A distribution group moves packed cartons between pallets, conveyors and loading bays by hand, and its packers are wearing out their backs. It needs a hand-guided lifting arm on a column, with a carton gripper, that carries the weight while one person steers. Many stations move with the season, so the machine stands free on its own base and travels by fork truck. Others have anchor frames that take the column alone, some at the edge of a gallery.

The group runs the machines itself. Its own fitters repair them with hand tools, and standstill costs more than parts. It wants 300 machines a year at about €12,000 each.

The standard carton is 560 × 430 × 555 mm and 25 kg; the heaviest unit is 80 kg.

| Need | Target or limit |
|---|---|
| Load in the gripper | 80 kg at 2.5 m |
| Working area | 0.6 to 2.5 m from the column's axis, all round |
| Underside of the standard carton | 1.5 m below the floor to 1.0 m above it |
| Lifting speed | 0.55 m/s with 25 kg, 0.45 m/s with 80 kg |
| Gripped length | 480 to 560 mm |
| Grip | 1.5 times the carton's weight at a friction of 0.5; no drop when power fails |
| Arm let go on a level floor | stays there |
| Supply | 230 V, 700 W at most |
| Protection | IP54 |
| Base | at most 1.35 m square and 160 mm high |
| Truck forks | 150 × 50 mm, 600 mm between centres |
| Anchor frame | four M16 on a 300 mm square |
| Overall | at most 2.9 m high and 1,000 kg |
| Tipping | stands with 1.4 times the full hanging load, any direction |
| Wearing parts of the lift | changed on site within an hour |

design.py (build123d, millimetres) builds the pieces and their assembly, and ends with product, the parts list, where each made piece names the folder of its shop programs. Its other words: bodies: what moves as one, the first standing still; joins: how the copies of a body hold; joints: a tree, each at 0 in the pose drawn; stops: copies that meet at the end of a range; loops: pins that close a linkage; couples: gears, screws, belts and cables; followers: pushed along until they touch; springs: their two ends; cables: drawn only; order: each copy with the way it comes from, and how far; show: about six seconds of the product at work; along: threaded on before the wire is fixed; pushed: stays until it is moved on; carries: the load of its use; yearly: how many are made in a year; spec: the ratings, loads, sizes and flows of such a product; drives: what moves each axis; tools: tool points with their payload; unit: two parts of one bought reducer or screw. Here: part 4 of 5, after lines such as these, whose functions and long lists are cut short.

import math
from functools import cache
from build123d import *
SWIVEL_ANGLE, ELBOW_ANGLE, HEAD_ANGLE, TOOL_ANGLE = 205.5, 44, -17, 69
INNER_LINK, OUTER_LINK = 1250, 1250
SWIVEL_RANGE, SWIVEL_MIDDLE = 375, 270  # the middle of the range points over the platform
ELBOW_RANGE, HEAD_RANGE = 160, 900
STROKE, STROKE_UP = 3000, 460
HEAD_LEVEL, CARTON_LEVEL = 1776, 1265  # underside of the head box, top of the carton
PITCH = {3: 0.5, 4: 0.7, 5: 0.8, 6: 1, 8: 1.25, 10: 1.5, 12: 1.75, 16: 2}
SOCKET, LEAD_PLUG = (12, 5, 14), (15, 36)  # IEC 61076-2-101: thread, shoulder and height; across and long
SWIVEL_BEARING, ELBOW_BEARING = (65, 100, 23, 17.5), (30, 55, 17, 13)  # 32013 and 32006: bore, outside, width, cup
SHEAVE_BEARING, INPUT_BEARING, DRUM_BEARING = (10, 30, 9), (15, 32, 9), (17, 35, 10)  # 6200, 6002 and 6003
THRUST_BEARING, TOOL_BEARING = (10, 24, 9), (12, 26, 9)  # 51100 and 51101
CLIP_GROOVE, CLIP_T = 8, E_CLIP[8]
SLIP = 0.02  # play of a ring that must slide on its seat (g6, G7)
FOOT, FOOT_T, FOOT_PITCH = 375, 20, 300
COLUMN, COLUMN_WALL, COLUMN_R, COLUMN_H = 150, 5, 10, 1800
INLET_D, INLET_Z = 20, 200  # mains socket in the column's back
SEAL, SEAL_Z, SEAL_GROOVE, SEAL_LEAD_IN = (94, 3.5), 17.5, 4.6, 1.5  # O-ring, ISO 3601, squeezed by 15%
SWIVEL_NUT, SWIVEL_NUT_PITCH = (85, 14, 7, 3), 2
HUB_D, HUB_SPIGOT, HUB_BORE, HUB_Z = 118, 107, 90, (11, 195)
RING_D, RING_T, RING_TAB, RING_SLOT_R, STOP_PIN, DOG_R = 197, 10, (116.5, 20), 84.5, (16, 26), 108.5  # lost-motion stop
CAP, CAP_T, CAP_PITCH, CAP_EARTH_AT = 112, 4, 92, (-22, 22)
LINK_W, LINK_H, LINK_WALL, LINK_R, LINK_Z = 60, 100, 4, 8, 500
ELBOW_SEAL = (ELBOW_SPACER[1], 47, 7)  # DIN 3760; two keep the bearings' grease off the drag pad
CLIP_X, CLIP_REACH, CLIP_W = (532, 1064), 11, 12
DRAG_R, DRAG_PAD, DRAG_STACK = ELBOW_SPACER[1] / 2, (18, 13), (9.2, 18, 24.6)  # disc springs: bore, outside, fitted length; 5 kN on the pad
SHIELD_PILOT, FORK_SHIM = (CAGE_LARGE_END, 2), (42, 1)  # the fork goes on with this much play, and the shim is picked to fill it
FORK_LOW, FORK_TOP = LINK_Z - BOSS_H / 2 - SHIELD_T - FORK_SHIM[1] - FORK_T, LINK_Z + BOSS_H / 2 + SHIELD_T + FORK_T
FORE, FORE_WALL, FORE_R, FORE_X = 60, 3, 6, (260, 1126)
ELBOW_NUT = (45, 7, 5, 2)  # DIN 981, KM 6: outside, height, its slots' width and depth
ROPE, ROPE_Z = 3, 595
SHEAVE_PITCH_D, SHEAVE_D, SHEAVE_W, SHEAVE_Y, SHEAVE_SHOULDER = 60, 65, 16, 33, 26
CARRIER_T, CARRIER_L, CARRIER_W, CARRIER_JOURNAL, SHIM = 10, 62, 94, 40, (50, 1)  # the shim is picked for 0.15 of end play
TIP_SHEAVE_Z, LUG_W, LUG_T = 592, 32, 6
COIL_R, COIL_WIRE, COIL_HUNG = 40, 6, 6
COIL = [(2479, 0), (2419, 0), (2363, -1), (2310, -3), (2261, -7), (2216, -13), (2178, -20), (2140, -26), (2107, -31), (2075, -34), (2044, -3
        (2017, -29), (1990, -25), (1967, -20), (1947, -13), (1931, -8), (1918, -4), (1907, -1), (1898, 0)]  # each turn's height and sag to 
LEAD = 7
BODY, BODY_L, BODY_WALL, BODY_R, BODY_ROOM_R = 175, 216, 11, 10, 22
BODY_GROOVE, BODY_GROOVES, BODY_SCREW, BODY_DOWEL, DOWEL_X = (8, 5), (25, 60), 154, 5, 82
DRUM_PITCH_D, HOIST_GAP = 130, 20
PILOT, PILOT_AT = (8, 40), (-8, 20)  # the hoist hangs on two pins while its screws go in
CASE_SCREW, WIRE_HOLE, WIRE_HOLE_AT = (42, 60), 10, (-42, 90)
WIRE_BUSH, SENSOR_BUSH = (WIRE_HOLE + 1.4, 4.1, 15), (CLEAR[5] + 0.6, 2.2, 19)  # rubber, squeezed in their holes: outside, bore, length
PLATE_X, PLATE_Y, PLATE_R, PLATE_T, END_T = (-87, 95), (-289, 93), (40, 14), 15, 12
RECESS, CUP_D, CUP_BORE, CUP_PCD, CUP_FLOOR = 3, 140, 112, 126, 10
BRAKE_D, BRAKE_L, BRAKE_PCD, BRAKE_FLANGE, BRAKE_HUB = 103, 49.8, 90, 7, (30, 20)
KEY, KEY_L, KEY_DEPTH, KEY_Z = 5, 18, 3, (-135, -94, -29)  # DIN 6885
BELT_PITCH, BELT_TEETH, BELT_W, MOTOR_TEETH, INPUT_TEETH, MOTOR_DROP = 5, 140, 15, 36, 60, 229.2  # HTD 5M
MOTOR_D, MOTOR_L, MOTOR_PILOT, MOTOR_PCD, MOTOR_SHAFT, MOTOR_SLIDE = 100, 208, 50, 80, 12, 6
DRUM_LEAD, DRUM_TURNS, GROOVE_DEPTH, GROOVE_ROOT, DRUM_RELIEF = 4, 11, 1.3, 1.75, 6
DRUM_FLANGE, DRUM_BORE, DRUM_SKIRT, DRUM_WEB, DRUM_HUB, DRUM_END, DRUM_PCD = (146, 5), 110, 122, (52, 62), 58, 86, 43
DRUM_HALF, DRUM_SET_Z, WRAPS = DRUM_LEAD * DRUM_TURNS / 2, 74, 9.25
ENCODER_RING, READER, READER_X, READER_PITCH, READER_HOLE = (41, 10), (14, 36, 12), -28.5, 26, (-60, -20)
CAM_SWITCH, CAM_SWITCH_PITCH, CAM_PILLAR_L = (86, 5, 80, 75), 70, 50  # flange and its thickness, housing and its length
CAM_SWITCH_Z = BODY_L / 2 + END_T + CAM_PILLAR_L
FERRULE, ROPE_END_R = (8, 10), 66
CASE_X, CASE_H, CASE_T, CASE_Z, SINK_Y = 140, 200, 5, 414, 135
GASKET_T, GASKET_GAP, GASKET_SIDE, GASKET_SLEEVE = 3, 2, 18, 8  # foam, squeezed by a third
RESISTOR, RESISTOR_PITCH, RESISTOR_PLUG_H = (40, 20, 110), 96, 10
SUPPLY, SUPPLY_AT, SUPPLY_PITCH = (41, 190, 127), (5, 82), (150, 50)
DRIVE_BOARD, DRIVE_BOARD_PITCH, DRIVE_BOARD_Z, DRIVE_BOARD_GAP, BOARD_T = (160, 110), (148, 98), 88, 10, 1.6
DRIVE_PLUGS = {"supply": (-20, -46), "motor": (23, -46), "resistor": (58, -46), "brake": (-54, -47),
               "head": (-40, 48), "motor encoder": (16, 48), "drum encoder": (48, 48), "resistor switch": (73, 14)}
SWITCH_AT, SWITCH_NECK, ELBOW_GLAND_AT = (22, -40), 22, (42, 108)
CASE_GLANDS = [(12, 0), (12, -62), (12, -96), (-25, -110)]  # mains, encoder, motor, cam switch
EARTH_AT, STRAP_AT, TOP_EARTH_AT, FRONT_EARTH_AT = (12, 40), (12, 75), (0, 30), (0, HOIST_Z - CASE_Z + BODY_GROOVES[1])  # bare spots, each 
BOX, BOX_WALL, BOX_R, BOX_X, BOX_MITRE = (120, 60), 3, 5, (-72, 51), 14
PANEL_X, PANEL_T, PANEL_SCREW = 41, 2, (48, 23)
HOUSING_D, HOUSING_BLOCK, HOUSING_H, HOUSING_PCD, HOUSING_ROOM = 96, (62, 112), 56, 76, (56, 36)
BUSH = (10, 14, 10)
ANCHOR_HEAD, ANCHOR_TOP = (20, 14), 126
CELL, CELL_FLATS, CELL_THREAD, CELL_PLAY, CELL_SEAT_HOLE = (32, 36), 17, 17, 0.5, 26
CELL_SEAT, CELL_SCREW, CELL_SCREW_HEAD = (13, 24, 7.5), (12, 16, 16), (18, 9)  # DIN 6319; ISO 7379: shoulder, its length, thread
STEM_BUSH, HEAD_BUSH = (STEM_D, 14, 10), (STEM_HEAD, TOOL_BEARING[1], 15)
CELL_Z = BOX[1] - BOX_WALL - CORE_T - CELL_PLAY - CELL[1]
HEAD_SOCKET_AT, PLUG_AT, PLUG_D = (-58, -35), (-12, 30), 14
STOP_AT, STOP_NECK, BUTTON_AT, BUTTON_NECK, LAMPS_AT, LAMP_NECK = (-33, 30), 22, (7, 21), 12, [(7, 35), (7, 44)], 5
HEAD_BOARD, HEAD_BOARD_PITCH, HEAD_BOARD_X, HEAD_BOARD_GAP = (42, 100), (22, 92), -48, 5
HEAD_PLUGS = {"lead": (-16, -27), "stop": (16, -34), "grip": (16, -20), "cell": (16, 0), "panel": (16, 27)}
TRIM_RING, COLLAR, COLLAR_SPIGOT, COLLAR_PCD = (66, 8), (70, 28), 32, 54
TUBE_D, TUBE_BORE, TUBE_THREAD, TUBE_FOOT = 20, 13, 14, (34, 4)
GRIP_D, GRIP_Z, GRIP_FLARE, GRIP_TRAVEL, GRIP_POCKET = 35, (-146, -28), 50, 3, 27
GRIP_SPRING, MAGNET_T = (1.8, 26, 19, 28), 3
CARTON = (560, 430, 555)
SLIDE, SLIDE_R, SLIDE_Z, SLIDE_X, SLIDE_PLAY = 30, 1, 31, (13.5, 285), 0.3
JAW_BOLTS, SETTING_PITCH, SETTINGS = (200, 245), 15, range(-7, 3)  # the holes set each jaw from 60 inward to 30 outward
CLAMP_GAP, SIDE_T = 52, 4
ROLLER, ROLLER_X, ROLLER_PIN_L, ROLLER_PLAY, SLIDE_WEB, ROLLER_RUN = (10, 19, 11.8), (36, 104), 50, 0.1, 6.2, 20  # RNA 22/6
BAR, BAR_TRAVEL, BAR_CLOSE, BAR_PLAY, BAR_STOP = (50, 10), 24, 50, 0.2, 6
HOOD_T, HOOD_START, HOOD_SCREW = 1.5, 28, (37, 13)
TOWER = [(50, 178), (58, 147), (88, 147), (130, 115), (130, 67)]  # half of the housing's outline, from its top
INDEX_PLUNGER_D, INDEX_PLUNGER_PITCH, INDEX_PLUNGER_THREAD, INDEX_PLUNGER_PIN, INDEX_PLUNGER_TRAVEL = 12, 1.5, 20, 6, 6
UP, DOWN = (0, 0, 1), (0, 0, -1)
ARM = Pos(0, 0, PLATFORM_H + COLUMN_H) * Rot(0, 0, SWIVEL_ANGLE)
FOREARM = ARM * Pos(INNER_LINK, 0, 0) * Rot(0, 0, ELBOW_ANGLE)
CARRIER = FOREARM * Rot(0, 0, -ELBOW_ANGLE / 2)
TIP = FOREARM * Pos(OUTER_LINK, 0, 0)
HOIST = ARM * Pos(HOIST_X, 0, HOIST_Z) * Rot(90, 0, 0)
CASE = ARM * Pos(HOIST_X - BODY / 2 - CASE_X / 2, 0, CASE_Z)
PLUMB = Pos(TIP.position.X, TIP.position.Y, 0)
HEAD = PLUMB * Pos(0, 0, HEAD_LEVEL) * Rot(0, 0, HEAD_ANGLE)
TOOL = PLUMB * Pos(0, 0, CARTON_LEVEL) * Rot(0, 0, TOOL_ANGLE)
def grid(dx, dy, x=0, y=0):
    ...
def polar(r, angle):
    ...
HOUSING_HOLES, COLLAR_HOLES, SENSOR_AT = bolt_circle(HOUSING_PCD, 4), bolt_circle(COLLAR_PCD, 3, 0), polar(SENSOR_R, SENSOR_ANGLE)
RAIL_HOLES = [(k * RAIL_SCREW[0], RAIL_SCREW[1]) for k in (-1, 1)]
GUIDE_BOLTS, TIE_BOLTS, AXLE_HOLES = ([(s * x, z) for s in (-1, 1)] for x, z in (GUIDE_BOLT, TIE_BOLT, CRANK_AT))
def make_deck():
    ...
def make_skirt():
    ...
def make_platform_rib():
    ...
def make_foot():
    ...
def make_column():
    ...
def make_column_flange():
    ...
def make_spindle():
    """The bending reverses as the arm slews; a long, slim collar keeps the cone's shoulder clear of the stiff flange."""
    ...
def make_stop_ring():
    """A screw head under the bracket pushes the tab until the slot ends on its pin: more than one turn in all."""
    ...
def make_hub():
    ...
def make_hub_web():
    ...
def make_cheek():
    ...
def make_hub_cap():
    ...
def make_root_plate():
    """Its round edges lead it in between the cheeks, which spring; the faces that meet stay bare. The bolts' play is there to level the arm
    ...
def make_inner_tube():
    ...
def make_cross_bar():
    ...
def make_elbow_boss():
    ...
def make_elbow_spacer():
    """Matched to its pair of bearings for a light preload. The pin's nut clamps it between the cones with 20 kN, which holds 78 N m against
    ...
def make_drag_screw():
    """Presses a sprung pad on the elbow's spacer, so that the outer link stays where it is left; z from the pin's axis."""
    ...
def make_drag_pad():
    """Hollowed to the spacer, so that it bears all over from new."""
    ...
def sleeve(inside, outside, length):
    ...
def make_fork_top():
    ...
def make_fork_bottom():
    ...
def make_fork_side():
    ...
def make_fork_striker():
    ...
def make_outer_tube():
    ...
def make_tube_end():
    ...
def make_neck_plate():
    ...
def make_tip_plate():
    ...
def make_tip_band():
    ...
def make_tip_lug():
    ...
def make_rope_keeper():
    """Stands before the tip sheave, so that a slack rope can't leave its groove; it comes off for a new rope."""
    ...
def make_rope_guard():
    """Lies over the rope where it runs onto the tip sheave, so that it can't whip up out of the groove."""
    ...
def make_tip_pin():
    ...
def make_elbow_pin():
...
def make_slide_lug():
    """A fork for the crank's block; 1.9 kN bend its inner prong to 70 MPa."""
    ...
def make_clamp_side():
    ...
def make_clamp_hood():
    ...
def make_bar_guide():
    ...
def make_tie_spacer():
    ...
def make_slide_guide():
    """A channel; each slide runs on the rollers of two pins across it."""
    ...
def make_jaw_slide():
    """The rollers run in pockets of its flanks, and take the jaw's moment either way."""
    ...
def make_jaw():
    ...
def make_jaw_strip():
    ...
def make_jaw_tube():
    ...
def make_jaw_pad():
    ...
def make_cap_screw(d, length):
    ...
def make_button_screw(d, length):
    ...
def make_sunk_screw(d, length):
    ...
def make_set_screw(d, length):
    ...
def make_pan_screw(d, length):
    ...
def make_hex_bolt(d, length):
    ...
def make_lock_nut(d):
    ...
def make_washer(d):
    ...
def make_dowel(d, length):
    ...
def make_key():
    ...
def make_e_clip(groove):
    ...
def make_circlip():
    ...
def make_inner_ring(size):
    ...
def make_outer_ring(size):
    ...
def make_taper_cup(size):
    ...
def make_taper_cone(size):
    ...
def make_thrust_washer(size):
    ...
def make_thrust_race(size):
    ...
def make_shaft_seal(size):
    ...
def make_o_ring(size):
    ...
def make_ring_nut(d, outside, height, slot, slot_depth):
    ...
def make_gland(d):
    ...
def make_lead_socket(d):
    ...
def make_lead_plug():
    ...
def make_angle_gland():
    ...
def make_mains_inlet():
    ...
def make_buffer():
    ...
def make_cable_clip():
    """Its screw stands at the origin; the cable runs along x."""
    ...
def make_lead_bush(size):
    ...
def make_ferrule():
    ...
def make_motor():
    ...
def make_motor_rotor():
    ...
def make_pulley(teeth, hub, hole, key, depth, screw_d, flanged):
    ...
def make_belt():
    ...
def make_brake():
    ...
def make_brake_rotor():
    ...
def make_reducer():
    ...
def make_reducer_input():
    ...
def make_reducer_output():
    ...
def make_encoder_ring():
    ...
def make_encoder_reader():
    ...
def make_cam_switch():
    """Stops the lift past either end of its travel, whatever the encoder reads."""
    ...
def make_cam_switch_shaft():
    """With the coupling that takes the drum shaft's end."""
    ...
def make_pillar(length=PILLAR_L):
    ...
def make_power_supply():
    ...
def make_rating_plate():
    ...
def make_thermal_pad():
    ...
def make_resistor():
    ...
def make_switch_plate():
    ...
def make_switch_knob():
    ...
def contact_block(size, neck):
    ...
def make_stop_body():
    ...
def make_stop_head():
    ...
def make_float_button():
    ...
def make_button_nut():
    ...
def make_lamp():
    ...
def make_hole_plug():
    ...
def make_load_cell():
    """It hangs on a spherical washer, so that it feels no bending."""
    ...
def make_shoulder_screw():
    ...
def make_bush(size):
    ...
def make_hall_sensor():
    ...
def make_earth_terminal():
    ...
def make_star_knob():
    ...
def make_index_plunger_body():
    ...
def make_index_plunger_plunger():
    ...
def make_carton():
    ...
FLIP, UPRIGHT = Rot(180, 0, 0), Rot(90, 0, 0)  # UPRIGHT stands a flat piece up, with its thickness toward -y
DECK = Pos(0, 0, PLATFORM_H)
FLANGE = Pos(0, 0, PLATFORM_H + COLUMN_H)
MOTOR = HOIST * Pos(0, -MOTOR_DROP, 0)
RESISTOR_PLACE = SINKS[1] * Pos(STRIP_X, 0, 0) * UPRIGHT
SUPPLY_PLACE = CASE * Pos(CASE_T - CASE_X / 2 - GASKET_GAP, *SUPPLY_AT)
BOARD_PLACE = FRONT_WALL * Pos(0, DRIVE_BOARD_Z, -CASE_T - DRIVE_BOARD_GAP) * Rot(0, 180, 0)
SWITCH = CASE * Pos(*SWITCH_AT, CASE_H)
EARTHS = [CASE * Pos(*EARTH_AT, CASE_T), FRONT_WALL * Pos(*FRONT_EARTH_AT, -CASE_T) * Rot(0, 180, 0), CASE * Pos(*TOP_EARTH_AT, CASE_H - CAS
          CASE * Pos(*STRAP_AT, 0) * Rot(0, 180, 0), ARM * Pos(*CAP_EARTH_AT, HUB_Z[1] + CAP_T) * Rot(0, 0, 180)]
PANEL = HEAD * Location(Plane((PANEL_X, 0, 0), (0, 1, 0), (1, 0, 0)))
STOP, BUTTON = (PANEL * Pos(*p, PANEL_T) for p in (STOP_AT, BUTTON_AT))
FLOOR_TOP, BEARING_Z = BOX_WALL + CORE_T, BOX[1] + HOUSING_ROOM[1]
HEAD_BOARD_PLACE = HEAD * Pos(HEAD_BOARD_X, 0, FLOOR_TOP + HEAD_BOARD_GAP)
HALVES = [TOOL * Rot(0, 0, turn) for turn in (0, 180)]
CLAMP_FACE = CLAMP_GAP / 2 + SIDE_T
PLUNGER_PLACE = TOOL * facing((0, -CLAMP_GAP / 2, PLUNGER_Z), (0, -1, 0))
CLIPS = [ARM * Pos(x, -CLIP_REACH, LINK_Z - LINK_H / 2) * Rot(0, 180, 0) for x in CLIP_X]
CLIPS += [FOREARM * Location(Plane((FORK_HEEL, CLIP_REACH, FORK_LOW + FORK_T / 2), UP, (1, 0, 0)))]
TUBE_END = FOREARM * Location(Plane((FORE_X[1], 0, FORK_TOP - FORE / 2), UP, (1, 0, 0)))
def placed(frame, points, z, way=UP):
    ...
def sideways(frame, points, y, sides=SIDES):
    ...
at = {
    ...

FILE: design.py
    "Jaw knob": [half * Pos(JAW_BOLTS[0], 0, SLIDE_Z + SLIDE / 2) for half in HALVES],
    "Jaw screw": [half * Pos(JAW_BOLTS[1], 0, SLIDE_Z + SLIDE / 2) for half in HALVES],
    "Bar guide": HALVES,
    "Clamp side": [half * Pos(0, CLAMP_FACE, 0) * UPRIGHT for half in HALVES],
    "Slide guide screw with thread lock": sideways(TOOL, RAIL_HOLES, CLAMP_FACE),
    "Tie spacer": sideways(TOOL, TIE_BOLTS, -CLAMP_GAP / 2, [1]),
    "Clamp bolt": sideways(TOOL, GUIDE_BOLTS + TIE_BOLTS, CLAMP_FACE, [-1]),
    "Clamp nut": sideways(TOOL, GUIDE_BOLTS + TIE_BOLTS, CLAMP_FACE, [1]),
    "Clamp hood": HALVES,
    "Hood screw": placed(TOOL, grid(2 * HOOD_SCREW[0], 2 * HOOD_SCREW[1]), TOWER[0][1]),
    "Hold-open plunger": [PLUNGER_PLACE],
    "Hold-open plunger pin": [PLUNGER_PLACE * Pos(0, 0, INDEX_PLUNGER_TRAVEL)],  # drawn back, in its rest position
    "Carton": [TOOL],
}

if __name__ == "__main__":
    assembly = Compound(children=[
        *[place * piece for piece in [make_deck()] for place in at["Deck"]],  # Deck
        *[place * piece for piece in [make_skirt()] for place in at["Skirt"]],  # Skirt
        *[place * piece for piece in [make_platform_rib()] for place in at["Platform rib"]],  # Platform rib
        *[place * piece for piece in [make_foot()] for place in at["Foot"]],  # Foot
        *[place * piece for piece in [make_washer(16)] for place in at["Foot washer"]],  # Foot washer
        *[place * piece for piece in [make_hex_bolt(16, 50)] for place in at["Foot bolt"]],  # Foot bolt
        *[place * piece for piece in [make_column()] for place in at["Column"]],  # Column
        *[place * piece for piece in [make_mains_inlet()] for place in at["Mains inlet"]],  # Mains inlet
        *[place * piece for piece in [make_column_flange()] for place in at["Column flange"]],  # Column flange
        *[place * piece for piece in [make_spindle()] for place in at["Spindle"]],  # Spindle
        *[place * piece for piece in [make_cap_screw(10, 25)] for place in at["Spindle screw"]],  # Spindle screw
        *[place * piece for piece in [make_dowel(*STOP_PIN)] for place in at["Stop pin"]],  # Stop pin
        *[place * piece for piece in [make_stop_ring()] for place in at["Stop ring"]],  # Stop ring
        *[place * piece for piece in [make_taper_cup(SWIVEL_BEARING)] for place in at["Swivel bearing cup"]],  # Swivel bearing cup
        *[place * piece for piece in [make_taper_cone(SWIVEL_BEARING)] for place in at["Swivel bearing cone"]],  # Swivel bearing cone
        *[place * piece for piece in [make_o_ring(SEAL)] for place in at["Swivel seal"]],  # Swivel seal
        *[place * piece for piece in [make_ring_nut(SWIVEL_BEARING[0], *SWIVEL_NUT)] for place in at["Swivel nut"]],  # Swivel nut
        *[place * piece for piece in [make_hub()] for place in at["Hub"]],  # Hub
        *[place * piece for piece in [make_hub_web()] for place in at["Hub web"]],  # Hub web
        *[place * piece for piece in [make_cheek()] for place in at["Cheek"]],  # Cheek
        *[place * piece for piece in [make_cap_screw(10, 20)] for place in at["Stop dog screw"]],  # Stop dog screw
        *[place * piece for piece in [make_lock_nut(10)] for place in at["Stop dog nut"]],  # Stop dog nut
        *[place * piece for piece in [make_button_screw(8, 10)] for place in at["Blanking screw"]],  # Blanking screw
        *[place * piece for piece in [make_hub_cap()] for place in at["Hub cap"]],  # Hub cap
        *[place * piece for piece in [make_button_screw(5, 10)] for place in at["Hub cap screw"]],  # Hub cap screw
        *[place * piece for piece in [make_gland(16)] for place in at["Hub gland"]],  # Hub gland
        *[place * piece for piece in [make_root_plate()] for place in at["Root plate"]],  # Root plate
        *[place * piece for piece in [make_inner_tube()] for place in at["Inner tube"]],  # Inner tube
        *[place * piece for piece in [make_cross_bar()] for place in at["Cross bar"]],  # Cross bar
        *[place * piece for piece in [make_elbow_boss()] for place in at["Elbow boss"]],  # Elbow boss
        *[place * piece for piece in [make_washer(10)] for place in at["Root washer"]],  # Root washer
        *[place * piece for piece in [make_hex_bolt(10, 25)] for place in at["Root bolt"]],  # Root bolt
        *[place * piece for piece in [make_washer(12)] for place in at["Cross bar washer"]],  # Cross bar washer
        *[place * piece for piece in [make_hex_bolt(12, 30)] for place in at["Cross bar bolt"]],  # Cross bar bolt
        *[place * piece for piece in [make_buffer()] for place in at["Elbow buffer"]],  # Elbow buffer
        *[place * piece for piece in [make_cable_clip()] for place in at["Cable clip"]],  # Cable clip
        *[place * piece for piece in [make_button_screw(4, 8)] for place in at["Clip screw"]],  # Clip screw
        *[place * piece for piece in [make_shaft_seal(ELBOW_SEAL)] for place in at["Elbow seal"]],  # Elbow seal
        *[place * piece for piece in [make_elbow_spacer()] for place in at["Elbow spacer"]],  # Elbow spacer
        *[place * piece for piece in [make_taper_cup(ELBOW_BEARING)] for place in at["Elbow bearing cup"]],  # Elbow bearing cup
        *[place * piece for piece in [make_taper_cone(ELBOW_BEARING)] for place in at["Elbow bearing cone"]],  # Elbow bearing cone
        *[place * piece for piece in [make_bearing_shield()] for place in at["Bearing shield"]],  # Bearing shield
        *[place * piece for piece in [sleeve(ELBOW_BEARING[0] + 0.1, *FORK_SHIM)] for place in at["Fork shim"]],  # Fork shim
        *[place * piece for piece in [make_drag_screw()] for place in at["Drag screw"]],  # Drag screw
        *[place * piece for piece in [make_drag_pad()] for place in at["Drag pad"]],  # Drag pad
        *[place * piece for piece in [sleeve(*DRAG_STACK)] for place in at["Drag spring"]],  # Drag spring
        *[place * piece for piece in [make_fork_top()] for place in at["Fork top"]],  # Fork top
        *[place * piece for piece in [make_fork_bottom()] for place in at["Fork bottom"]],  # Fork bottom
        *[place * piece for piece in [make_fork_side()] for place in at["Fork side"]],  # Fork side
        *[place * piece for piece in [make_fork_striker()] for place in at["Fork striker"]],  # Fork striker
        *[place * piece for piece in [make_outer_tube()] for place in at["Outer tube"]],  # Outer tube
        *[place * piece for piece in [make_tube_end()] for place in at["Tube end"]],  # Tube end
        *[place * piece for piece in [make_lead_socket(16)] for place in at["Tip socket"]],  # Tip socket
        *[place * piece for piece in [make_neck_plate()] for place in at["Neck plate"]],  # Neck plate
        *[place * piece for piece in [make_tip_plate()] for place in at["Tip plate"]],  # Tip plate
        *[place * piece for piece in [make_tip_band()] for place in at["Tip band"]],  # Tip band
        *[place * piece for piece in [make_tip_lug()] for place in at["Tip lug"]],  # Tip lug
        *[place * piece for piece in [make_rope_keeper()] for place in at["Rope keeper"]],  # Rope keeper
        *[place * piece for piece in [make_rope_guard()] for place in at["Rope guard"]],  # Rope guard
        *[place * piece for piece in [make_button_screw(5, 12)] for place in at["Keeper screw"]],  # Keeper screw
        *[place * piece for piece in [make_tip_pin()] for place in at["Tip pin"]],  # Tip pin
        *[place * piece for piece in [make_e_clip(CLIP_GROOVE)] for place in at["Tip pin clip"]],  # Tip pin clip
        *[place * piece for piece in [make_elbow_pin()] for place in at["Elbow pin"]],  # Elbow pin
        *[place * piece for piece in [make_ring_nut(ELBOW_BEARING[0], *ELBOW_NUT)] for place in at["Elbow nut"]],  # Elbow nut
        *[place * piece for piece in [make_set_screw(8, 20)] for place in at["Elbow pin set screw"]],  # Elbow pin set screw
        *[place * piece for piece in [sleeve(CARRIER_JOURNAL + 0.1, *SHIM)] for place in at["Carrier shim"]],  # Carrier shim
        *[place * piece for piece in [make_sheave_carrier()] for place in at["Sheave carrier"]],  # Sheave carrier
        *[place * piece for piece in [make_sheave_post()] for place in at["Sheave post"]],  # Sheave post
        *[place * piece for piece in [make_sheave()] for place in at["Sheave"]],  # Sheave
        *[place * piece for piece in [make_outer_ring(SHEAVE_BEARING)] for place in at["Sheave bearing outer ring"]],  # Sheave bearing outer ring
        *[place * piece for piece in [make_inner_ring(SHEAVE_BEARING)] for place in at["Sheave bearing inner ring"]],  # Sheave bearing inner ring
        *[place * piece for piece in [make_circlip()] for place in at["Sheave circlip"]],  # Sheave circlip
        *[place * piece for piece in [make_sheave_spacer()] for place in at["Sheave spacer"]],  # Sheave spacer
        *[place * piece for piece in [make_sheave_cover()] for place in at["Sheave cover"]],  # Sheave cover
        *[place * piece for piece in [make_sunk_screw(6, 35)] for place in at["Sheave screw"]],  # Sheave screw
        *[place * piece for piece in [make_drive_plate()] for place in at["Drive plate"]],  # Drive plate
        *[place * piece for piece in [make_outer_ring(INPUT_BEARING)] for place in at["Input bearing outer ring"]],  # Input bearing outer ring
        *[place * piece for piece in [make_inner_ring(INPUT_BEARING)] for place in at["Input bearing inner ring"]],  # Input bearing inner ring
        *[place * piece for piece in [make_input_shaft()] for place in at["Input shaft"]],  # Input shaft
        *[place * piece for piece in [make_key()] for place in at["Shaft key"]],  # Shaft key
        *[place * piece for piece in [make_brake()] for place in at["Brake"]],  # Brake
        *[place * piece for piece in [make_brake_rotor()] for place in at["Brake rotor"]],  # Brake rotor
        *[place * piece for piece in [make_cap_screw(5, 60)] for place in at["Brake screw"]],  # Brake screw
        *[place * piece for piece in [make_gear_carrier()] for place in at["Gear carrier"]],  # Gear carrier
        *[place * piece for piece in [make_cap_screw(6, 25)] for place in at["Gear carrier screw"]],  # Gear carrier screw
        *[place * piece for piece in [make_reducer()] for place in at["Reducer"]],  # Reducer
        *[place * piece for piece in [make_reducer_input()] for place in at["Reducer input"]],  # Reducer input
        *[place * piece for piece in [make_reducer_output()] for place in at["Reducer output"]],  # Reducer output
        *[place * piece for piece in [make_cap_screw(6, 20)] for place in at["Reducer screw"]],  # Reducer screw
        *[place * piece for piece in [make_drum()] for place in at["Drum"]],  # Drum
        *[place * piece for piece in [make_set_screw(6, 12)] for place in at["Drum set screw"]],  # Drum set screw
        *[place * piece for piece in [make_ferrule()] for place in at["Drum rope stop"]],  # Drum rope stop
        *[place * piece for piece in [make_drum_shaft()] for place in at["Drum shaft"]],  # Drum shaft
        *[place * piece for piece in [make_cap_screw(6, 20)] for place in at["Drum shaft screw"]],  # Drum shaft screw
        *[place * piece for piece in [make_drum_keeper()] for place in at["Drum keeper"]],  # Drum keeper
        *[place * piece for piece in [make_sunk_screw(6, 30)] for place in at["Drum keeper screw"]],  # Drum keeper screw
        *[place * piece for piece in [make_hoist_body()] for place in at["Hoist body"]],  # Hoist body
        *[place * piece for piece in [make_dowel(BODY_DOWEL, 16)] for place in at["Body dowel"]],  # Body dowel
        *[place * piece for piece in [make_dowel(*PILOT)] for place in at["Hoist pilot pin"]],  # Hoist pilot pin
        *[place * piece for piece in [make_inspection_cover()] for place in at["Inspection cover"]],  # Inspection cover
        *[place * piece for piece in [make_button_screw(4, 12)] for place in at["Inspection cover screw"]],  # Inspection cover screw
        *[place * piece for piece in [make_cap_screw(6, 30)] for place in at["Drive plate screw"]],  # Drive plate screw
        *[place * piece for piece in [make_end_plate()] for place in at["End plate"]],  # End plate
        *[place * piece for piece in [make_button_screw(6, 25)] for place in at["End plate screw"]],  # End plate screw
        *[place * piece for piece in [make_button_screw(8, 10)] for place in at["Tab screw"]],  # Tab screw
        *[place * piece for piece in [make_rating_plate()] for place in at["Rating plate"]],  # Rating plate
        *[place * piece for piece in [make_outer_ring(DRUM_BEARING)] for place in at["Drum bearing outer ring"]],  # Drum bearing outer ring
        *[place * piece for piece in [make_inner_ring(DRUM_BEARING)] for place in at["Drum bearing inner ring"]],  # Drum bearing inner ring
        *[place * piece for piece in [make_encoder_ring()] for place in at["Drum encoder ring"]],  # Drum encoder ring
        *[place * piece for piece in [make_set_screw(4, 8)] for place in at["Encoder set screw"]],  # Encoder set screw
        *[place * piece for piece in [make_encoder_reader()] for place in at["Drum encoder reader"]],  # Drum encoder reader
        *[place * piece for piece in [make_cap_screw(3, 20)] for place in at["Reader screw"]],  # Reader screw
        *[place * piece for piece in [make_pillar(CAM_PILLAR_L)] for place in at["Cam switch pillar"]],  # Cam switch pillar
        *[place * piece for piece in [make_cam_switch()] for place in at["Cam switch"]],  # Cam switch
        *[place * piece for piece in [make_cam_switch_shaft()] for place in at["Cam switch shaft"]],  # Cam switch shaft
        *[place * piece for piece in [make_button_screw(5, 12)] for place in at["Cam switch screw"]],  # Cam switch screw
        *[place * piece for piece in [make_set_screw(4, 8)] for place in at["Cam switch set screw"]],  # Cam switch set screw
        *[place * piece for piece in [make_rope_guide()] for place in at["Rope guide"]],  # Rope guide
        *[place * piece for piece in [make_button_screw(4, 12)] for place in at["Rope guide screw"]],  # Rope guide screw
        *[place * piece for piece in [make_motor()] for place in at["Motor"]],  # Motor
        *[place * piece for piece in [make_motor_rotor()] for place in at["Motor rotor"]],  # Motor rotor
        *[place * piece for piece in [make_washer(6)] for place in at["Motor washer"]],  # Motor washer
        *[place * piece for piece in [make_cap_screw(6, 30)] for place in at["Motor screw"]],  # Motor screw
        *[place * piece for piece in [make_pulley_spacer()] for place in at["Pulley spacer"]],  # Pulley spacer
        *[place * piece for piece in [make_pulley(INPUT_TEETH, 50, INPUT_BEARING[0], KEY, 2.3, 6, flanged=False)] for place in at["Input pulley"]],  # Input pulley
        *[place * piece for piece in [make_set_screw(6, 12)] for place in at["Input pulley set screw"]],  # Input pulley set screw
        *[place * piece for piece in [make_pulley(MOTOR_TEETH, 38, MOTOR_SHAFT, 4, 1.8, 5, flanged=True)] for place in at["Motor pulley"]],  # Motor pulley
        *[place * piece for piece in [make_set_screw(5, 10)] for place in at["Motor pulley set screw"]],  # Motor pulley set screw
        *[place * piece for piece in [make_belt()] for place in at["Timing belt"]],  # Timing belt
        *[place * piece for piece in [make_pillar()] for place in at["Cover pillar"]],  # Cover pillar
        *[place * piece for piece in [make_belt_cover()] for place in at["Belt cover"]],  # Belt cover
        *[place * piece for piece in [make_button_screw(5, 10)] for place in at["Belt cover screw"]],  # Belt cover screw
        *[place * piece for piece in [make_hoist_spacer()] for place in at["Hoist spacer"]],  # Hoist spacer
        *[place * piece for piece in [make_cap_screw(8, 50)] for place in at["Hoist screw"]],  # Hoist screw
        *[place * piece for piece in [make_case_front()] for place in at["Case front"]],  # Case front
        *[place * piece for piece in [make_case_rear()] for place in at["Case rear"]],  # Case rear
        *[place * piece for piece in [make_case_gasket()] for place in at["Case gasket"]],  # Case gasket
        *[place * piece for piece in [sleeve(4.3, GASKET_SLEEVE, GASKET_GAP)] for place in at["Gasket sleeve"]],  # Gasket sleeve
        *[place * piece for piece in [make_heat_sink()] for place in at["Heat sink"]],  # Heat sink
        *[place * piece for piece in [make_sunk_screw(4, 12)] for place in at["Front wall screw"]],  # Front wall screw
        *[place * piece for piece in [make_sunk_screw(4, 16)] for place in at["Rear wall screw"]],  # Rear wall screw
        *[place * piece for piece in [make_button_screw(6, 12)] for place in at["Case screw"]],  # Case screw
        *[place * piece for piece in [make_lead_bush(WIRE_BUSH)] for place in at["Wire bush"]],  # Wire bush
        *[place * piece for piece in [make_sink_strip()] for place in at["Sink strip"]],  # Sink strip
        *[place * piece for piece in [make_button_screw(5, 16)] for place in at["Strip screw"]],  # Strip screw
        *[place * piece for piece in [make_resistor()] for place in at["Braking resistor"]],  # Braking resistor
        *[place * piece for piece in [make_button_screw(4, 8)] for place in at["Resistor screw with thread lock"]],  # Resistor screw with thread lock
        *[place * piece for piece in [make_power_supply()] for place in at["Power supply"]],  # Power supply
        *[place * piece for piece in [make_button_screw(4, 10)] for place in at["Supply screw"]],  # Supply screw
        *[place * piece for piece in [make_cooling_block()] for place in at["Cooling block"]],  # Cooling block
        *[place * piece for piece in [make_sunk_screw(4, 12)] for place in at["Cooling block screw"]],  # Cooling block screw
        *[place * piece for piece in [make_thermal_pad()] for place in at["Thermal pad"]],  # Thermal pad
        *[place * piece for piece in [make_drive_board()] for place in at["Drive board"]],  # Drive board
        *[place * piece for piece in [sleeve(3.2, 6, DRIVE_BOARD_GAP)] for place in at["Drive board spacer"]],  # Drive board spacer
        *[place * piece for piece in [make_pan_screw(3, 16)] for place in at["Drive board screw"]],  # Drive board screw
        *[place * piece for piece in [make_case_top()] for place in at["Case top"]],  # Case top
        *[place * piece for piece in [make_case_bottom()] for place in at["Case bottom"]],  # Case bottom
        *[place * piece for piece in [make_button_screw(4, 12)] for place in at["Lid screw"]],  # Lid screw
        *[place * piece for piece in [make_gland(16)] for place in at["Case gland"]],  # Case gland
        *[place * piece for piece in [make_angle_gland()] for place in at["Angle gland"]],  # Angle gland
        *[place * piece for piece in [make_earth_terminal()] for place in at["Earth terminal"]],  # Earth terminal
        *[place * piece for piece in [make_button_screw(4, 6)] for place in at["Earth screw"]],  # Earth screw
        *[place * piece for piece in [make_switch_plate()] for place in at["Main switch"]],  # Main switch
        *[place * piece for piece in [make_switch_knob()] for place in at["Main switch knob"]],  # Main switch knob
        *[place * piece for piece in [contact_block((44, 44, 42), SWITCH_NECK)] for place in at["Main switch contacts"]],  # Main switch contacts
        *[place * piece for piece in [make_rope_anchor()] for place in at["Rope anchor"]],  # Rope anchor
        *[place * piece for piece in [make_ferrule()] for place in at["Rope ferrule"]],  # Rope ferrule
        *[place * piece for piece in [make_e_clip(CLIP_GROOVE)] for place in at["Anchor clip"]],  # Anchor clip
        *[place * piece for piece in [make_thrust_race(THRUST_BEARING)] for place in at["Thrust bearing race"]],  # Thrust bearing race
        *[place * piece for piece in [make_thrust_washer(THRUST_BEARING)] for place in at["Thrust bearing washer"]],  # Thrust bearing washer
        *[place * piece for piece in [make_bush(BUSH)] for place in at["Swivel bush"]],  # Swivel bush
        *[place * piece for piece in [make_swivel_housing()] for place in at["Swivel housing"]],  # Swivel housing
        *[place * piece for piece in [make_cap_screw(5, 60)] for place in at["Housing screw"]],  # Housing screw
        *[place * piece for piece in [make_head_box()] for place in at["Head box"]],  # Head box
        *[place * piece for piece in [make_cell_plate()] for place in at["Cell plate"]],  # Cell plate
        *[place * piece for piece in [make_floor_plate()] for place in at["Floor plate"]],  # Floor plate
        *[place * piece for piece in [make_lead_bush(SENSOR_BUSH)] for place in at["Sensor lead bush"]],  # Sensor lead bush
        *[place * piece for piece in [make_load_cell()] for place in at["Load cell"]],  # Load cell
        *[place * piece for piece in [sleeve(*CELL_SEAT)] for place in at["Load cell seat"]],  # Load cell seat
        *[place * piece for piece in [make_shoulder_screw()] for place in at["Load cell screw"]],  # Load cell screw
        *[place * piece for piece in [make_head_board()] for place in at["Head board"]],  # Head board
        *[place * piece for piece in [sleeve(3.2, 6, HEAD_BOARD_GAP)] for place in at["Head board spacer"]],  # Head board spacer
        *[place * piece for piece in [make_pan_screw(3, 12)] for place in at["Head board screw"]],  # Head board screw
        *[place * piece for piece in [make_head_panel()] for place in at["Head panel"]],  # Head panel
        *[place * piece for piece in [make_head_back()] for place in at["Head back"]],  # Head back
        *[place * piece for piece in [make_pan_screw(3, 8)] for place in at["Panel screw"]],  # Panel screw

        *[place * piece for piece in [make_stop_body()] for place in at["Stop button"]],  # Stop button
        *[place * piece for piece in [make_stop_head()] for place in at["Stop button head"]],  # Stop button head
        *[place * piece for piece in [contact_block((28, 28, 26), STOP_NECK)] for place in at["Stop button contacts"]],  # Stop button contacts
        *[place * piece for piece in [make_float_button()] for place in at["Float button"]],  # Float button
        *[place * piece for piece in [make_button_nut()] for place in at["Float button nut"]],  # Float button nut
        *[place * piece for piece in [make_lamp()] for place in at["Float lamp"]],  # Float lamp
        *[place * piece for piece in [make_lamp()] for place in at["Alarm lamp"]],  # Alarm lamp
        *[place * piece for piece in [make_hole_plug()] for place in at["Service plug"]],  # Service plug
        *[place * piece for piece in [make_lead_socket(12)] for place in at["Head socket"]],  # Head socket
        *[place * piece for piece in [make_lead_plug()] for place in at["Lead plug"]],  # Lead plug
        *[place * piece for piece in [make_trim_ring()] for place in at["Trim ring"]],  # Trim ring
        *[place * piece for piece in [make_collar()] for place in at["Collar"]],  # Collar
        *[place * piece for piece in [make_cap_screw(4, 40)] for place in at["Collar screw"]],  # Collar screw
        *[place * piece for piece in [make_hall_sensor()] for place in at["Grip sensor"]],  # Grip sensor
        *[place * piece for piece in [make_set_screw(4, 8)] for place in at["Sensor set screw"]],  # Sensor set screw
        *[place * piece for piece in [make_grip_tube()] for place in at["Grip tube"]],  # Grip tube
        *[place * piece for piece in [make_grip()] for place in at["Grip"]],  # Grip
        *[place * piece for piece in [sleeve(TUBE_D + 1, GRIP_POCKET - 0.4, MAGNET_T)] for place in at["Grip magnet"]],  # Grip magnet
        *[place * piece for piece in [make_grip_spring()] for place in at["Grip spring"]],  # Grip spring
        *[place * piece for piece in [make_stem()] for place in at["Stem"]],  # Stem
        *[place * piece for piece in [make_bush(STEM_BUSH)] for place in at["Stem bush"]],  # Stem bush
        *[place * piece for piece in [make_thrust_race(TOOL_BEARING)] for place in at["Tool bearing race"]],  # Tool bearing race
        *[place * piece for piece in [make_thrust_washer(TOOL_BEARING)] for place in at["Tool bearing washer"]],  # Tool bearing washer
        *[place * piece for piece in [make_coupling()] for place in at["Coupling"]],  # Coupling
        *[place * piece for piece in [make_bush(HEAD_BUSH)] for place in at["Coupling bush"]],  # Coupling bush
        *[place * piece for piece in [make_clevis()] for place in at["Clevis"]],  # Clevis
        *[place * piece for piece in [make_set_screw(6, 10)] for place in at["Clevis set screw"]],  # Clevis set screw
        *[place * piece for piece in [make_cap_screw(10, 45)] for place in at["Clevis bolt"]],  # Clevis bolt
        *[place * piece for piece in [make_lock_nut(10)] for place in at["Clevis nut"]],  # Clevis nut
        *[place * piece for piece in [make_lifting_bar()] for place in at["Lifting bar"]],  # Lifting bar
        *[place * piece for piece in [make_dowel(BAR_STOP + 0.08, 24)] for place in at["Bar stop pin"]],  # Bar stop pin
        *[place * piece for piece in [make_crank()] for place in at["Crank"]],  # Crank
        *[place * piece for piece in [make_crank_pin()] for place in at["Crank pin"]],  # Crank pin
        *[place * piece for piece in [make_e_clip(6)] for place in at["Crank pin clip"]],  # Crank pin clip
        *[place * piece for piece in [make_crank_block()] for place in at["Crank block"]],  # Crank block
        *[place * piece for piece in [make_crank_axle()] for place in at["Crank axle"]],  # Crank axle
        *[place * piece for piece in [make_slide_guide()] for place in at["Slide guide"]],  # Slide guide
        *[place * piece for piece in [make_dowel(ROLLER[0], ROLLER_PIN_L)] for place in at["Roller pin"]],  # Roller pin
        *[place * piece for piece in [sleeve(ROLLER[0] + SLIP, *ROLLER[1:])] for place in at["Slide roller"]],  # Slide roller
        *[place * piece for piece in [make_jaw_slide()] for place in at["Jaw slide"]],  # Jaw slide
        *[place * piece for piece in [make_slide_lug()] for place in at["Slide lug"]],  # Slide lug
        *[place * piece for piece in [make_jaw()] for place in at["Jaw"]],  # Jaw
        *[place * piece for piece in [make_jaw_strip()] for place in at["Jaw strip"]],  # Jaw strip
        *[place * piece for piece in [make_jaw_tube()] for place in at["Jaw tube"]],  # Jaw tube
        *[place * piece for piece in [make_jaw_pad()] for place in at["Jaw pad"]],  # Jaw pad
        *[place * piece for piece in [make_star_knob()] for place in at["Jaw knob"]],  # Jaw knob
        *[place * piece for piece in [make_button_screw(8, 45)] for place in at["Jaw screw"]],  # Jaw screw
        *[place * piece for piece in [make_bar_guide()] for place in at["Bar guide"]],  # Bar guide
        *[place * piece for piece in [make_clamp_side()] for place in at["Clamp side"]],  # Clamp side
        *[place * piece for piece in [make_button_screw(6, 12)] for place in at["Slide guide screw with thread lock"]],  # Slide guide screw with thread lock
        *[place * piece for piece in [make_tie_spacer()] for place in at["Tie spacer"]],  # Tie spacer
        *[place * piece for piece in [make_button_screw(6, 70)] for place in at["Clamp bolt"]],  # Clamp bolt
        *[place * piece for piece in [make_lock_nut(6)] for place in at["Clamp nut"]],  # Clamp nut
        *[place * piece for piece in [make_clamp_hood()] for place in at["Clamp hood"]],  # Clamp hood
        *[place * piece for piece in [make_button_screw(4, 6)] for place in at["Hood screw"]],  # Hood screw
        *[place * piece for piece in [make_index_plunger_body()] for place in at["Hold-open plunger"]],  # Hold-open plunger
        *[place * piece for piece in [make_index_plunger_plunger()] for place in at["Hold-open plunger pin"]],  # Hold-open plunger pin
        *[place * piece for piece in [make_carton()] for place in at["Carton"]],  # Carton
    ])


# ================================================================ the product
S235, S355, C45, FREE_CUTTING = "mild steel S235", "structural steel S355", "steel C45", "free-cutting steel 11SMnPb30"
ALU, EXTRUDED, SHEET, ACETAL = "aluminium 6061-T6", "aluminium 6063-T6", "aluminium 5052-H32", "acetal (POM)"
GREEN, GREY, BLACK, HARD_COAT, JAW_GREY = "#4c9a30 paint", "#66686a paint", "#1d1e21 anodised aluminium", "dark grey anodised aluminium", "#74776f paint"  # the green is RAL 6018
MOTOR_NAME = "brushed DC servo motor 48 V 750 W, 3000 rpm, 2.4 N m, 5 N m peak, 17.8 A, with encoder, thermistor and suppression"
REDUCER_NAME = "planetary gearbox 80 mm, ratio 20, 120 N m, 2 kN radial"
BRAKE_NAME = "spring-applied brake 8 N m, 48 V 25 W, bore 14, 103 x 49.8, flange"
ENCODER_NAME = "magnetic encoder ring and reader 41, bore 15, absolute multi-turn, 5 V"
CAM_SWITCH_NAME = "geared cam limit switch 1:15, 2 NC, IP65, with lead and flexible coupling for a 15 mm shaft"
SWITCH_NAME = "rotary main switch 230 V 16 A, two poles, 22 mm"
STOP_NAME = "emergency stop button 22 mm, 32 mm head, twist release, 2 NC"
BUTTON_NAME = "sealed push button 12 mm, 1 NO, with its nut"
PLUNGER_NAME = "index plunger M12x1.5, pin 6, travel 6, with rest position"


def made(material, finish, **more):
    return {"material": material, "finish": finish, **more}


def standard(name):
    return {"bought": name}


def bought(name, material, finish, grams, **more):
    return {"bought": name, "material": material, "finish": finish, "grams": grams, **more}


def thread(male, d, start, end, pitch=None, at=(0, 0, 0), way=UP):
    return {"male": male, "d": d, "pitch": pitch or PITCH[d], "from": list(Vector(at) + Vector(way) * start), "to": list(Vector(at) + Vector(way) * end)}


def spot(frame, x=0, y=0, z=0):
    return [round(v, 3) for v in (frame * Pos(x, y, z)).position]


def way(frame, x=0, y=0, z=1):
    return [round(v, 6) for v in ((frame * Pos(x, y, z)).position - frame.position).normalized()]


def copies(*names):
    """Every copy of each piece that is named; a name with a number stands for itself."""
    return [c for n in names for c in ([f"{n}-{k + 1}" for k in range(len(at[n]))] if n in at else [n])]


def joined(how, first, *others):
    return [[a, b, how] for a in copies(first) for b in copies(*others)]


def paired(how, first, second):
    return [[a, b, how] for a, b in zip(copies(first), copies(second))]


def put(names, come_from=None, travel=40, **more):
    """One step for each direction; without come_from, each copy comes in along its own axis."""
    steps = {}
    for copy in copies(*names.split(", ")):
        piece, _, k = copy.rpartition("-")
        steps.setdefault(tuple(come_from or way(at[piece][int(k) - 1])), []).append(copy)
    return [{"put": some, "from": list(direction), "travel": travel, **more} for direction, some in steps.items()]


def each(names, come_from=None, travel=40):
    """Pieces that touch each other go in one after the other."""
    return [step for name in names.split(", ") for step in put(name, come_from, travel)]


def group(name, steps, come_from, travel):
    return [{"group": name, "steps": steps}, {"put": ["@" + name], "from": list(come_from), "travel": travel}]


def hinge(name, carrier, body, frame, span=None, **more):
    return {"name": name, "type": "hinge", "on": carrier, "moves": body, "at": spot(frame), "axis": way(frame), **({"range": span} if span else {}), **more}


def slide(name, carrier, body, frame, axis, span, **more):
    return {"name": name, "type": "slide", "on": carrier, "moves": body, "at": spot(frame), "axis": way(frame, *axis), "range": span, **more}


def run(body, frame, *points):
    """Points of a cable, each with its direction if that is given."""
    return [(body, Vector(spot(frame, *p[:3])), Vector(way(frame, *p[3])) if len(p) > 3 else None) for p in points]


def cable(d, finish, *runs):
    points, through = [p for r in runs for p in r], []
    for before, (body, here, direction), after in zip([points[0], *points], points, [*points[1:], points[-1]]):
        direction = direction or ((here - before[1]).normalized() if before[1] != here else Vector()) + ((after[1] - here).normalized() if after[1] != here else Vector())
        through.append([body, list(here), [round(v, 4) for v in direction.normalized()]])
    return {"d": d, "finish": finish, "through": through}


def plug(name, side=1, height=0):
    """Where a lead meets its plug on the drive board; side: it arrives there, or with -1 leaves; height: of its contacts over the board."""
    return run("arm", BOARD_PLACE, (*DRIVE_PLUGS[name], BOARD_T + height, (0, 0, -side)))


def earth(k, side=1):
    """Where a wire meets the barrel of that earth terminal; side: it arrives there, or with -1 leaves."""
    return run("arm", EARTHS[k], (0, -15, 2, (0, side, 0)))


def coil(body, turns):
    """Turns of the coiled lead, counted from the top; four points a turn."""
    return run(body, PLUMB, *[(*tuple(Vector(polar(COIL_R, 180 + 90 * k)) + (a[1] + (b[1] - a[1]) * k / 4, 0))[:2], a[0] + (b[0] - a[0]) * k / 4,
                               (*polar(2 * math.pi * COIL_R, 270 + 90 * k), b[0] - a[0])) for a, b in list(zip(COIL, COIL[1:]))[turns] for k in range(4)])


def head_plug(name, along=0):
    return run("head", HEAD_BOARD_PLACE, (HEAD_PLUGS[name][0], HEAD_PLUGS[name][1] + along, BOARD_T, DOWN))


X, Y, Z, BACKWARD = (1, 0, 0), (0, 1, 0), UP, (-1, 0, 0)
DRUM_R, ROPE_OUT = DRUM_PITCH_D / 2, DRUM_HALF + 1 - WRAPS * DRUM_LEAD
SHEAVE_R = SHEAVE_PITCH_D / 2
MM_PER_DEGREE = math.pi * DRUM_PITCH_D / 360
LIFT_SPAN, SET_DOWN = [-STROKE_UP, STROKE - STROKE_UP], CARTON_LEVEL - CARTON[2]
TIP_SHEAVE_TOP, CLIP_Z = TIP_SHEAVE_Z + SHEAVE_R, LINK_Z - LINK_H / 2 - LEAD / 2 - 2.5
MOTOR_PLUG = (*polar(MOTOR_D / 2 + 20, 135), MOTOR_L + 17 - BODY_L / 2)
SWIVEL_SPAN = [SWIVEL_MIDDLE + s * SWIVEL_RANGE / 2 - SWIVEL_ANGLE for s in (-1, 1)]
ELBOW_SPAN = [s * ELBOW_RANGE - ELBOW_ANGLE for s in (-1, 1)]
ROPE_SIDE, ROPE_END_Z = SHEAVE_Y * math.cos(math.radians(ELBOW_ANGLE / 2)) - SHEAVE_R, DRUM_HALF + DRUM_RELIEF

ROPE_CABLES = [  # one rope, 3 mm, 7 x 19, galvanised, 5.7 kN, in three lengths: on the drum, along the arm, hanging
    cable(ROPE, "steel", run("drum", HOIST, (0, ROPE_END_R, ROPE_END_Z + DRUM_FLANGE[1] + FERRULE[1], DOWN), (0, ROPE_END_R, ROPE_END_Z, DOWN), (6, DRUM_R, ROPE_END_Z - 3.5, (1, -0.1, -0.1)),
                             *[(*polar(DRUM_R, 90 - 45 * k), DRUM_HALF + 2 - DRUM_LEAD * k / 8 - 1, (*polar(1, -45 * k), -0.01)) for k in range(1, 73)])),
    cable(ROPE, "dark grey steel", run("arm", HOIST, (0, DRUM_R, ROPE_OUT, X), (BODY / 2 + 10, DRUM_R, ROPE_OUT + 0.5)),
          run("arm", ARM, (INNER_LINK - SHEAVE_D, ROPE_SIDE, ROPE_Z, X)), run("carrier", CARRIER, (0, SHEAVE_Y - SHEAVE_R, ROPE_Z, X)), run("forearm", FOREARM, (SHEAVE_D, ROPE_SIDE, ROPE_Z + 1, (1, 0, 0.02))),
          run("forearm", TIP, (-SHEAVE_R, 0, TIP_SHEAVE_TOP, (1, 0, 0.02)), (0, 0, TIP_SHEAVE_Z, DOWN))),
    cable(ROPE, "dark grey steel", run("forearm", TIP, (0, 0, TIP_SHEAVE_Z, DOWN)), run("rope end", HEAD, (0, 0, BEARING_Z - ANCHOR_HEAD[1], DOWN))),
]

# Rails
#   230 V, 3 A: inlet at the column's foot, up through the spindle to the main switch, then to the fused power supply.
#     Earth: from the supply's terminal a wire goes to the case's bottom, front and top, and a strap from the bottom to the hub cap. Bare countersinks join heat sinks and rear wall
#     to the front, bare faces the hoist body, root plate and cheeks. The inlet's shell earths the column.
#   48 V, 21 A: power supply to the drive board, by 2.5 mm2, for the H-bridge up to its current limit, the brake and the chopper.
#   12 V, 1 A: the drive board's converter, for gate drivers, the stop relay's coil and the head.
#   5 V, 0.3 A: a regulator on each board, for controllers, encoders, load cell and grip sensor.
# Loads and inputs
#   Motor: H-bridge Q1 to Q4 behind the stop relay, motor cable. A shunt in its lead reads both ways, and a comparator holds it to 20 A whatever the controller does.
#   Brake: Q5 behind the same relay, brake lead; its coil discharges against 48 V, so it closes in 0.03 s.
#   Braking resistor: chopper Q6, resistor lead. Its thermal switch lies in series with the relay's coil, by a lead of its own.
#   Cam switch: a contact for each end of travel, both in series with that thermal switch, where its lead is joined in.
#   Motor encoder and thermistor, drum encoder: the drive board's controller, one lead each. The power supply runs its own fan.
#   Stop button: two channels through the coiled lead and the arm cable, so a broken lead stops the lift too. One contact feeds the relay's coil from 12 V; the other grounds
#     the gate of a transistor that else blocks the gate drivers. Either alone shuts the bridge and drops the brake, and the controller reads both and locks out if they differ.
#   Load cell, grip sensor, float button and lamps: the head board, which talks to the drive board over RS-485 in the same cable.
#     When the cell loses the lifting bar's weight the drum stops paying out, so the head keeps the rope taut.
ELECTRIC_CABLES = [
    cable(8, "black rubber", run("base", DECK, (0, COLUMN / 2 - 14, FOOT_T + INLET_Z, (0, -1, 0)), (0, 0, FOOT_T + INLET_Z + 80, UP)), run("base", FLANGE, (0, 0, -900, UP)),
          run("arm", ARM, (0, 0, HUB_Z[1] - 20, UP), (0, 0, HUB_Z[1] + 45, UP)), run("arm", CASE, (*CASE_GLANDS[0], -40, UP), (*CASE_GLANDS[0], 20, UP), (0, -10, 80)),
          run("arm", SWITCH, (-10, 0, -CASE_T - 42, UP))),
    cable(6, "black rubber", run("arm", SWITCH, (-22, 0, -25, BACKWARD)), run("arm", SUPPLY_PLACE, (SUPPLY[0] / 2 + 8, -38, SUPPLY[2] / 2 + 30), (SUPPLY[0] / 2, -32, SUPPLY[2] / 2 + 12, DOWN))),
    cable(3, "yellow plastic", run("arm", CASE, (EARTH_AT[0], EARTH_AT[1] - 15, CASE_T + 2, (0, -1, 0)), (EARTH_AT[0] - 8, 12, 20), (-8, -8, 60, UP), (-8, -8, SUPPLY_AT[1] + SUPPLY[2] / 2 + 10, UP)),
          run("arm", SUPPLY_PLACE, (SUPPLY[0] / 2 + 18, -13, SUPPLY[2] / 2 + 32, BACKWARD), (SUPPLY[0] / 2, -13, SUPPLY[2] / 2 + 12, DOWN))),
    cable(3, "yellow plastic", run("arm", SUPPLY_PLACE, (SUPPLY[0] / 2, -13, SUPPLY[2] / 2 + 12, UP), (SUPPLY[0] / 2 + 16, -10, SUPPLY[2] / 2 + 30, X)), run("arm", CASE, (0, -2, CASE_H - 14)), earth(2)),
    cable(3, "yellow plastic", earth(2, -1), run("arm", CASE, (12, 0, CASE_H - 22), (40, 0, CASE_H - 52, X)), earth(1)),
    cable(4, "yellow plastic", earth(3, -1), run("arm", CASE, (STRAP_AT[0], 42, -26, DOWN)), run("arm", ARM, (CAP_EARTH_AT[0], 56, HUB_Z[1] + 26, DOWN)), earth(4)),
    cable(7, "red plastic", run("arm", SUPPLY_PLACE, (SUPPLY[0] / 2, 28, SUPPLY[2] / 2 + 12, UP), (SUPPLY[0] / 2 + 22, 28, SUPPLY[2] / 2 + 36, X), (SUPPLY[0] + 24, 26, SUPPLY[2] / 2 + 8, DOWN),
                                (SUPPLY[0] + 24, 20, -10, DOWN)), plug("supply")),
    cable(8, "black rubber", plug("motor", -1), run("arm", CASE, (8, -55, 52, (0, -1, 0)), (*CASE_GLANDS[2], 16, DOWN), (*CASE_GLANDS[2], -35, DOWN)),
          run("arm", MOTOR, (MOTOR_PLUG[0] - 35, MOTOR_PLUG[1] + 14, MOTOR_PLUG[2]), (MOTOR_PLUG[0] - 3, MOTOR_PLUG[1] - 3, MOTOR_PLUG[2], (1, -1, 0)))),
    cable(5, "grey rubber", plug("motor encoder", -1), run("arm", CASE, (22, -30, 118), (*CASE_GLANDS[1], 80, DOWN), (CASE_GLANDS[1][0] + 10, CASE_GLANDS[1][1], 48, DOWN), (*CASE_GLANDS[1], 14, DOWN), (*CASE_GLANDS[1], -32, DOWN)),
          run("arm", MOTOR, (MOTOR_PLUG[0] - 22, MOTOR_PLUG[1] + 26, MOTOR_PLUG[2] - 14), (MOTOR_PLUG[0] + 4, MOTOR_PLUG[1] + 4, MOTOR_PLUG[2], (1, -1, 0)))),
    cable(4, "red plastic", run("arm", HOIST, (-BRAKE_D / 2, 0, -WIRE_HOLE_AT[1] + 8, BACKWARD), (-CUP_D / 2 + 4, 0, -WIRE_HOLE_AT[1] + 8, BACKWARD), (-BODY / 2 + BODY_WALL + 3.5, -10, -WIRE_HOLE_AT[1] + 7, (0, -1, 0)),
                                (-BODY / 2 + BODY_WALL + 10, -31, -WIRE_HOLE_AT[1] + 2, (0, -1, 0)), (-BODY / 2 + BODY_WALL, WIRE_HOLE_AT[0], -WIRE_HOLE_AT[1], BACKWARD),
                                (-BODY / 2 - 20, WIRE_HOLE_AT[0], -WIRE_HOLE_AT[1], BACKWARD)), run("arm", CASE, (26, 70, 54)), plug("brake")),
    cable(4, "grey rubber", run("arm", HOIST, (READER_X - READER[0] / 2, 0, BODY_L / 2 + END_T + 8, BACKWARD), (-52, -13, BODY_L / 2 + END_T + 13), (*READER_HOLE, BODY_L / 2 + END_T, DOWN), (*READER_HOLE, BODY_L / 2 - 2, DOWN),
                                (-62, -34, WIRE_HOLE_AT[1] + 3), (-BODY / 2 + BODY_WALL, WIRE_HOLE_AT[0], WIRE_HOLE_AT[1], BACKWARD), (-BODY / 2 - 20, WIRE_HOLE_AT[0], WIRE_HOLE_AT[1], BACKWARD)),
          run("arm", CASE, (28, -70, 112)), plug("drum encoder")),
    cable(5, "white plastic", run("arm", RESISTOR_PLACE, (12, 20, RESISTOR[1], UP)), run("arm", CASE, (14, -84, 62)), plug("resistor", height=RESISTOR_PLUG_H)),
    cable(3, "white plastic", run("arm", RESISTOR_PLACE, (12, -20, RESISTOR[1], UP)), run("arm", CASE, (14, -88, 106)), plug("resistor switch")),
    cable(4, "grey rubber", run("arm", HOIST, (0, -CAM_SWITCH[2] / 2, CAM_SWITCH_Z + 45, (0, -1, 0))), run("arm", ARM, (70, -215, 400), (0, -185, 345), (-55, -140, 335)),
          run("arm", CASE, (*CASE_GLANDS[3], -42, UP), (*CASE_GLANDS[3], 16, UP), (-27, -103, 75, UP)), run("arm", RESISTOR_PLACE, (-8, -20, RESISTOR[1], DOWN))),
    cable(LEAD, "#2b2d30 rubber", plug("head", -1), run("arm", CASE, (22, 70, 146), (*ELBOW_GLAND_AT, CASE_H - 18, UP), (*ELBOW_GLAND_AT, CASE_H, UP)),
          run("arm", at["Angle gland"][0], (14, 0, 12, X), (32, 0, 13, (1, 0, 0.2))),
          run("arm", ARM, (45, 158, 634), (105, 176, 618), (165, 176, 545), (210, 168, 455), (226, 130, 392), (200, 78, 372, (-0.6, -1, 0)), (212, 30, 372, (1, -1, 0)), (300, 0, 368, X), (430, 0, 402),
              (CLIP_X[0] - 10, 0, CLIP_Z, X), (CLIP_X[0] + 10, 0, CLIP_Z, X), (sum(CLIP_X) / 2, 0, CLIP_Z - 4, X), (CLIP_X[1] - 10, 0, CLIP_Z, X), (CLIP_X[1] + 10, 0, CLIP_Z, X), (1120, 0, 415), (1168, 0, 335), (1222, 5, 238)),
          run("forearm", FOREARM, (65, -8, 200, X), (185, 0, 240), (228, 0, 330)), run("forearm", CLIPS[2], *[(x, CLIP_REACH, LEAD / 2 + 2.5, X) for x in (-10, 10)]),
          run("forearm", FOREARM, (234, 0, 505, UP), (FORE_X[0] + 10, 0, FORK_TOP - FORE / 2 - 5, X)), run("forearm", TUBE_END, (0, 0, -40, UP), (0, 0, -8, UP))),
    cable(COIL_WIRE, "black rubber", run("forearm", at["Lead plug"][0], (0, 0, LEAD_PLUG[1], UP)), coil("forearm", slice(COIL_HUNG)), coil("head", slice(COIL_HUNG, None)),
          run("head", PLUMB, (-COIL_R, 0, COIL[-1][0] + 3, (0, -1, 0))), run("head", HEAD, (-50, -31, BOX[1] + HOUSING_H + 4)), run("head", at["Lead plug"][1], (0, 0, LEAD_PLUG[1], DOWN))),
    cable(5, "black plastic", run("head", HEAD, (*HEAD_SOCKET_AT, BOX[1] - 8, DOWN), (*HEAD_SOCKET_AT, BOX[1] - 14, DOWN)), head_plug("lead")),
    cable(3, "black plastic", run("head", HEAD, (-CELL[0] / 2, 0, CELL_Z + CELL[1] / 2, BACKWARD)), head_plug("cell")),
    *[cable(1.6, finish, run("head", STOP, (y, 4, -PANEL_T - 26, DOWN)), run("head", HEAD, (-18, STOP_AT[0] + y / 2, STOP_AT[1] + 4, BACKWARD)), head_plug("stop", y / 2))
      for y, finish in ((-7.5, "red plastic"), (-2.5, "red plastic"), (2.5, "blue plastic"), (7.5, "blue plastic"))],
    cable(2, "black plastic", run("head", HEAD, (*SENSOR_AT, -TRIM_RING[1] - 1, UP), (*SENSOR_AT, FLOOR_TOP - 2, UP), (0, -21, FLOOR_TOP + 7), (-22, -20, 30, BACKWARD)), head_plug("grip")),
    cable(3, "grey plastic", run("head", BUTTON, (0, 0, -20, DOWN)), run("head", HEAD, (12, 20, 24), (-18, 27, 32, BACKWARD)), head_plug("panel")),
    *[cable(1.2, finish, run("head", PANEL, (y + s, z, PANEL_T - 9, DOWN)), run("head", HEAD, (16, 20 + s, z - 2), (-18, 23 + z / 5, 37 + s, BACKWARD)), head_plug("panel", s))
      for y, z in LAMPS_AT for s, finish in ((-1, "red plastic"), (1, "black plastic"))],
]

LEFT, RIGHT, AHEAD, BEHIND = way(ARM, *Y), way(ARM, 0, -1, 0), way(ARM, *X), way(ARM, *BACKWARD)
FORE_LEFT, FORE_RIGHT, FORE_AHEAD, FORE_BEHIND = way(FOREARM, *Y), way(FOREARM, 0, -1, 0), way(FOREARM, *X), way(FOREARM, *BACKWARD)
HEAD_FRONT, HEAD_REAR = way(HEAD, *X), way(HEAD, *BACKWARD)
FAR, NEAR, FAR_SIDE, NEAR_SIDE = way(TOOL, *X), way(TOOL, *BACKWARD), way(TOOL, *Y), way(TOOL, 0, -1, 0)


def sheave_group(k, come_from, travel):
    return group(f"sheave {k}", [*put(f"Sheave-{k}"), *put(f"Sheave bearing outer ring-{k}, Sheave bearing inner ring-{k}"), *put(f"Sheave circlip-{k}")], come_from, travel)


def jaw_steps(k, outward):
    rollers = [step for j in range(4 * k - 3, 4 * k + 1) for step in put(f"Slide roller-{j}", None, 20)]
    return [*group(f"slide {k}", [*each(f"Jaw slide-{k}, Slide lug-{k}", UP), *rollers], UP, 90), *put(f"Roller pin-{2 * k - 1}, Roller pin-{2 * k}", None, 60),
            *group(f"jaw {k}", [*put(f"Jaw-{k}"), *put(f"Jaw tube-{2 * k - 1}, Jaw tube-{2 * k}"), *put(f"Jaw strip-{k}", DOWN), *put(f"Jaw pad-{k}", [-v for v in outward])], DOWN, 40), *put(f"Jaw knob-{k}, Jaw screw-{k}", None, 50)]


def earthed(*numbers):
    return [step for k in numbers for step in each(f"Earth terminal-{k}, Earth screw-{k}", None, 15)]


ORDER = [  # the rope goes in with its two stops, and each lead before its cover; neither is listed
    *group("platform", [*put("Deck"), *put("Platform rib", DOWN), *put("Skirt", DOWN)], UP, 50),
    *group("column", [*put("Column flange"), *put("Column", DOWN, 60), *put("Foot", DOWN), *put("Stop pin")], UP, 50),
    *each("Foot washer, Foot bolt, Mains inlet"),
    *group("spindle", [*put("Spindle"), {"put": ["Swivel seal-1"], "in_place": "opened"}, *put("Swivel bearing cone-1", UP, 170)], UP, 30), *put("Spindle screw"), *put("Stop ring", UP, 200),
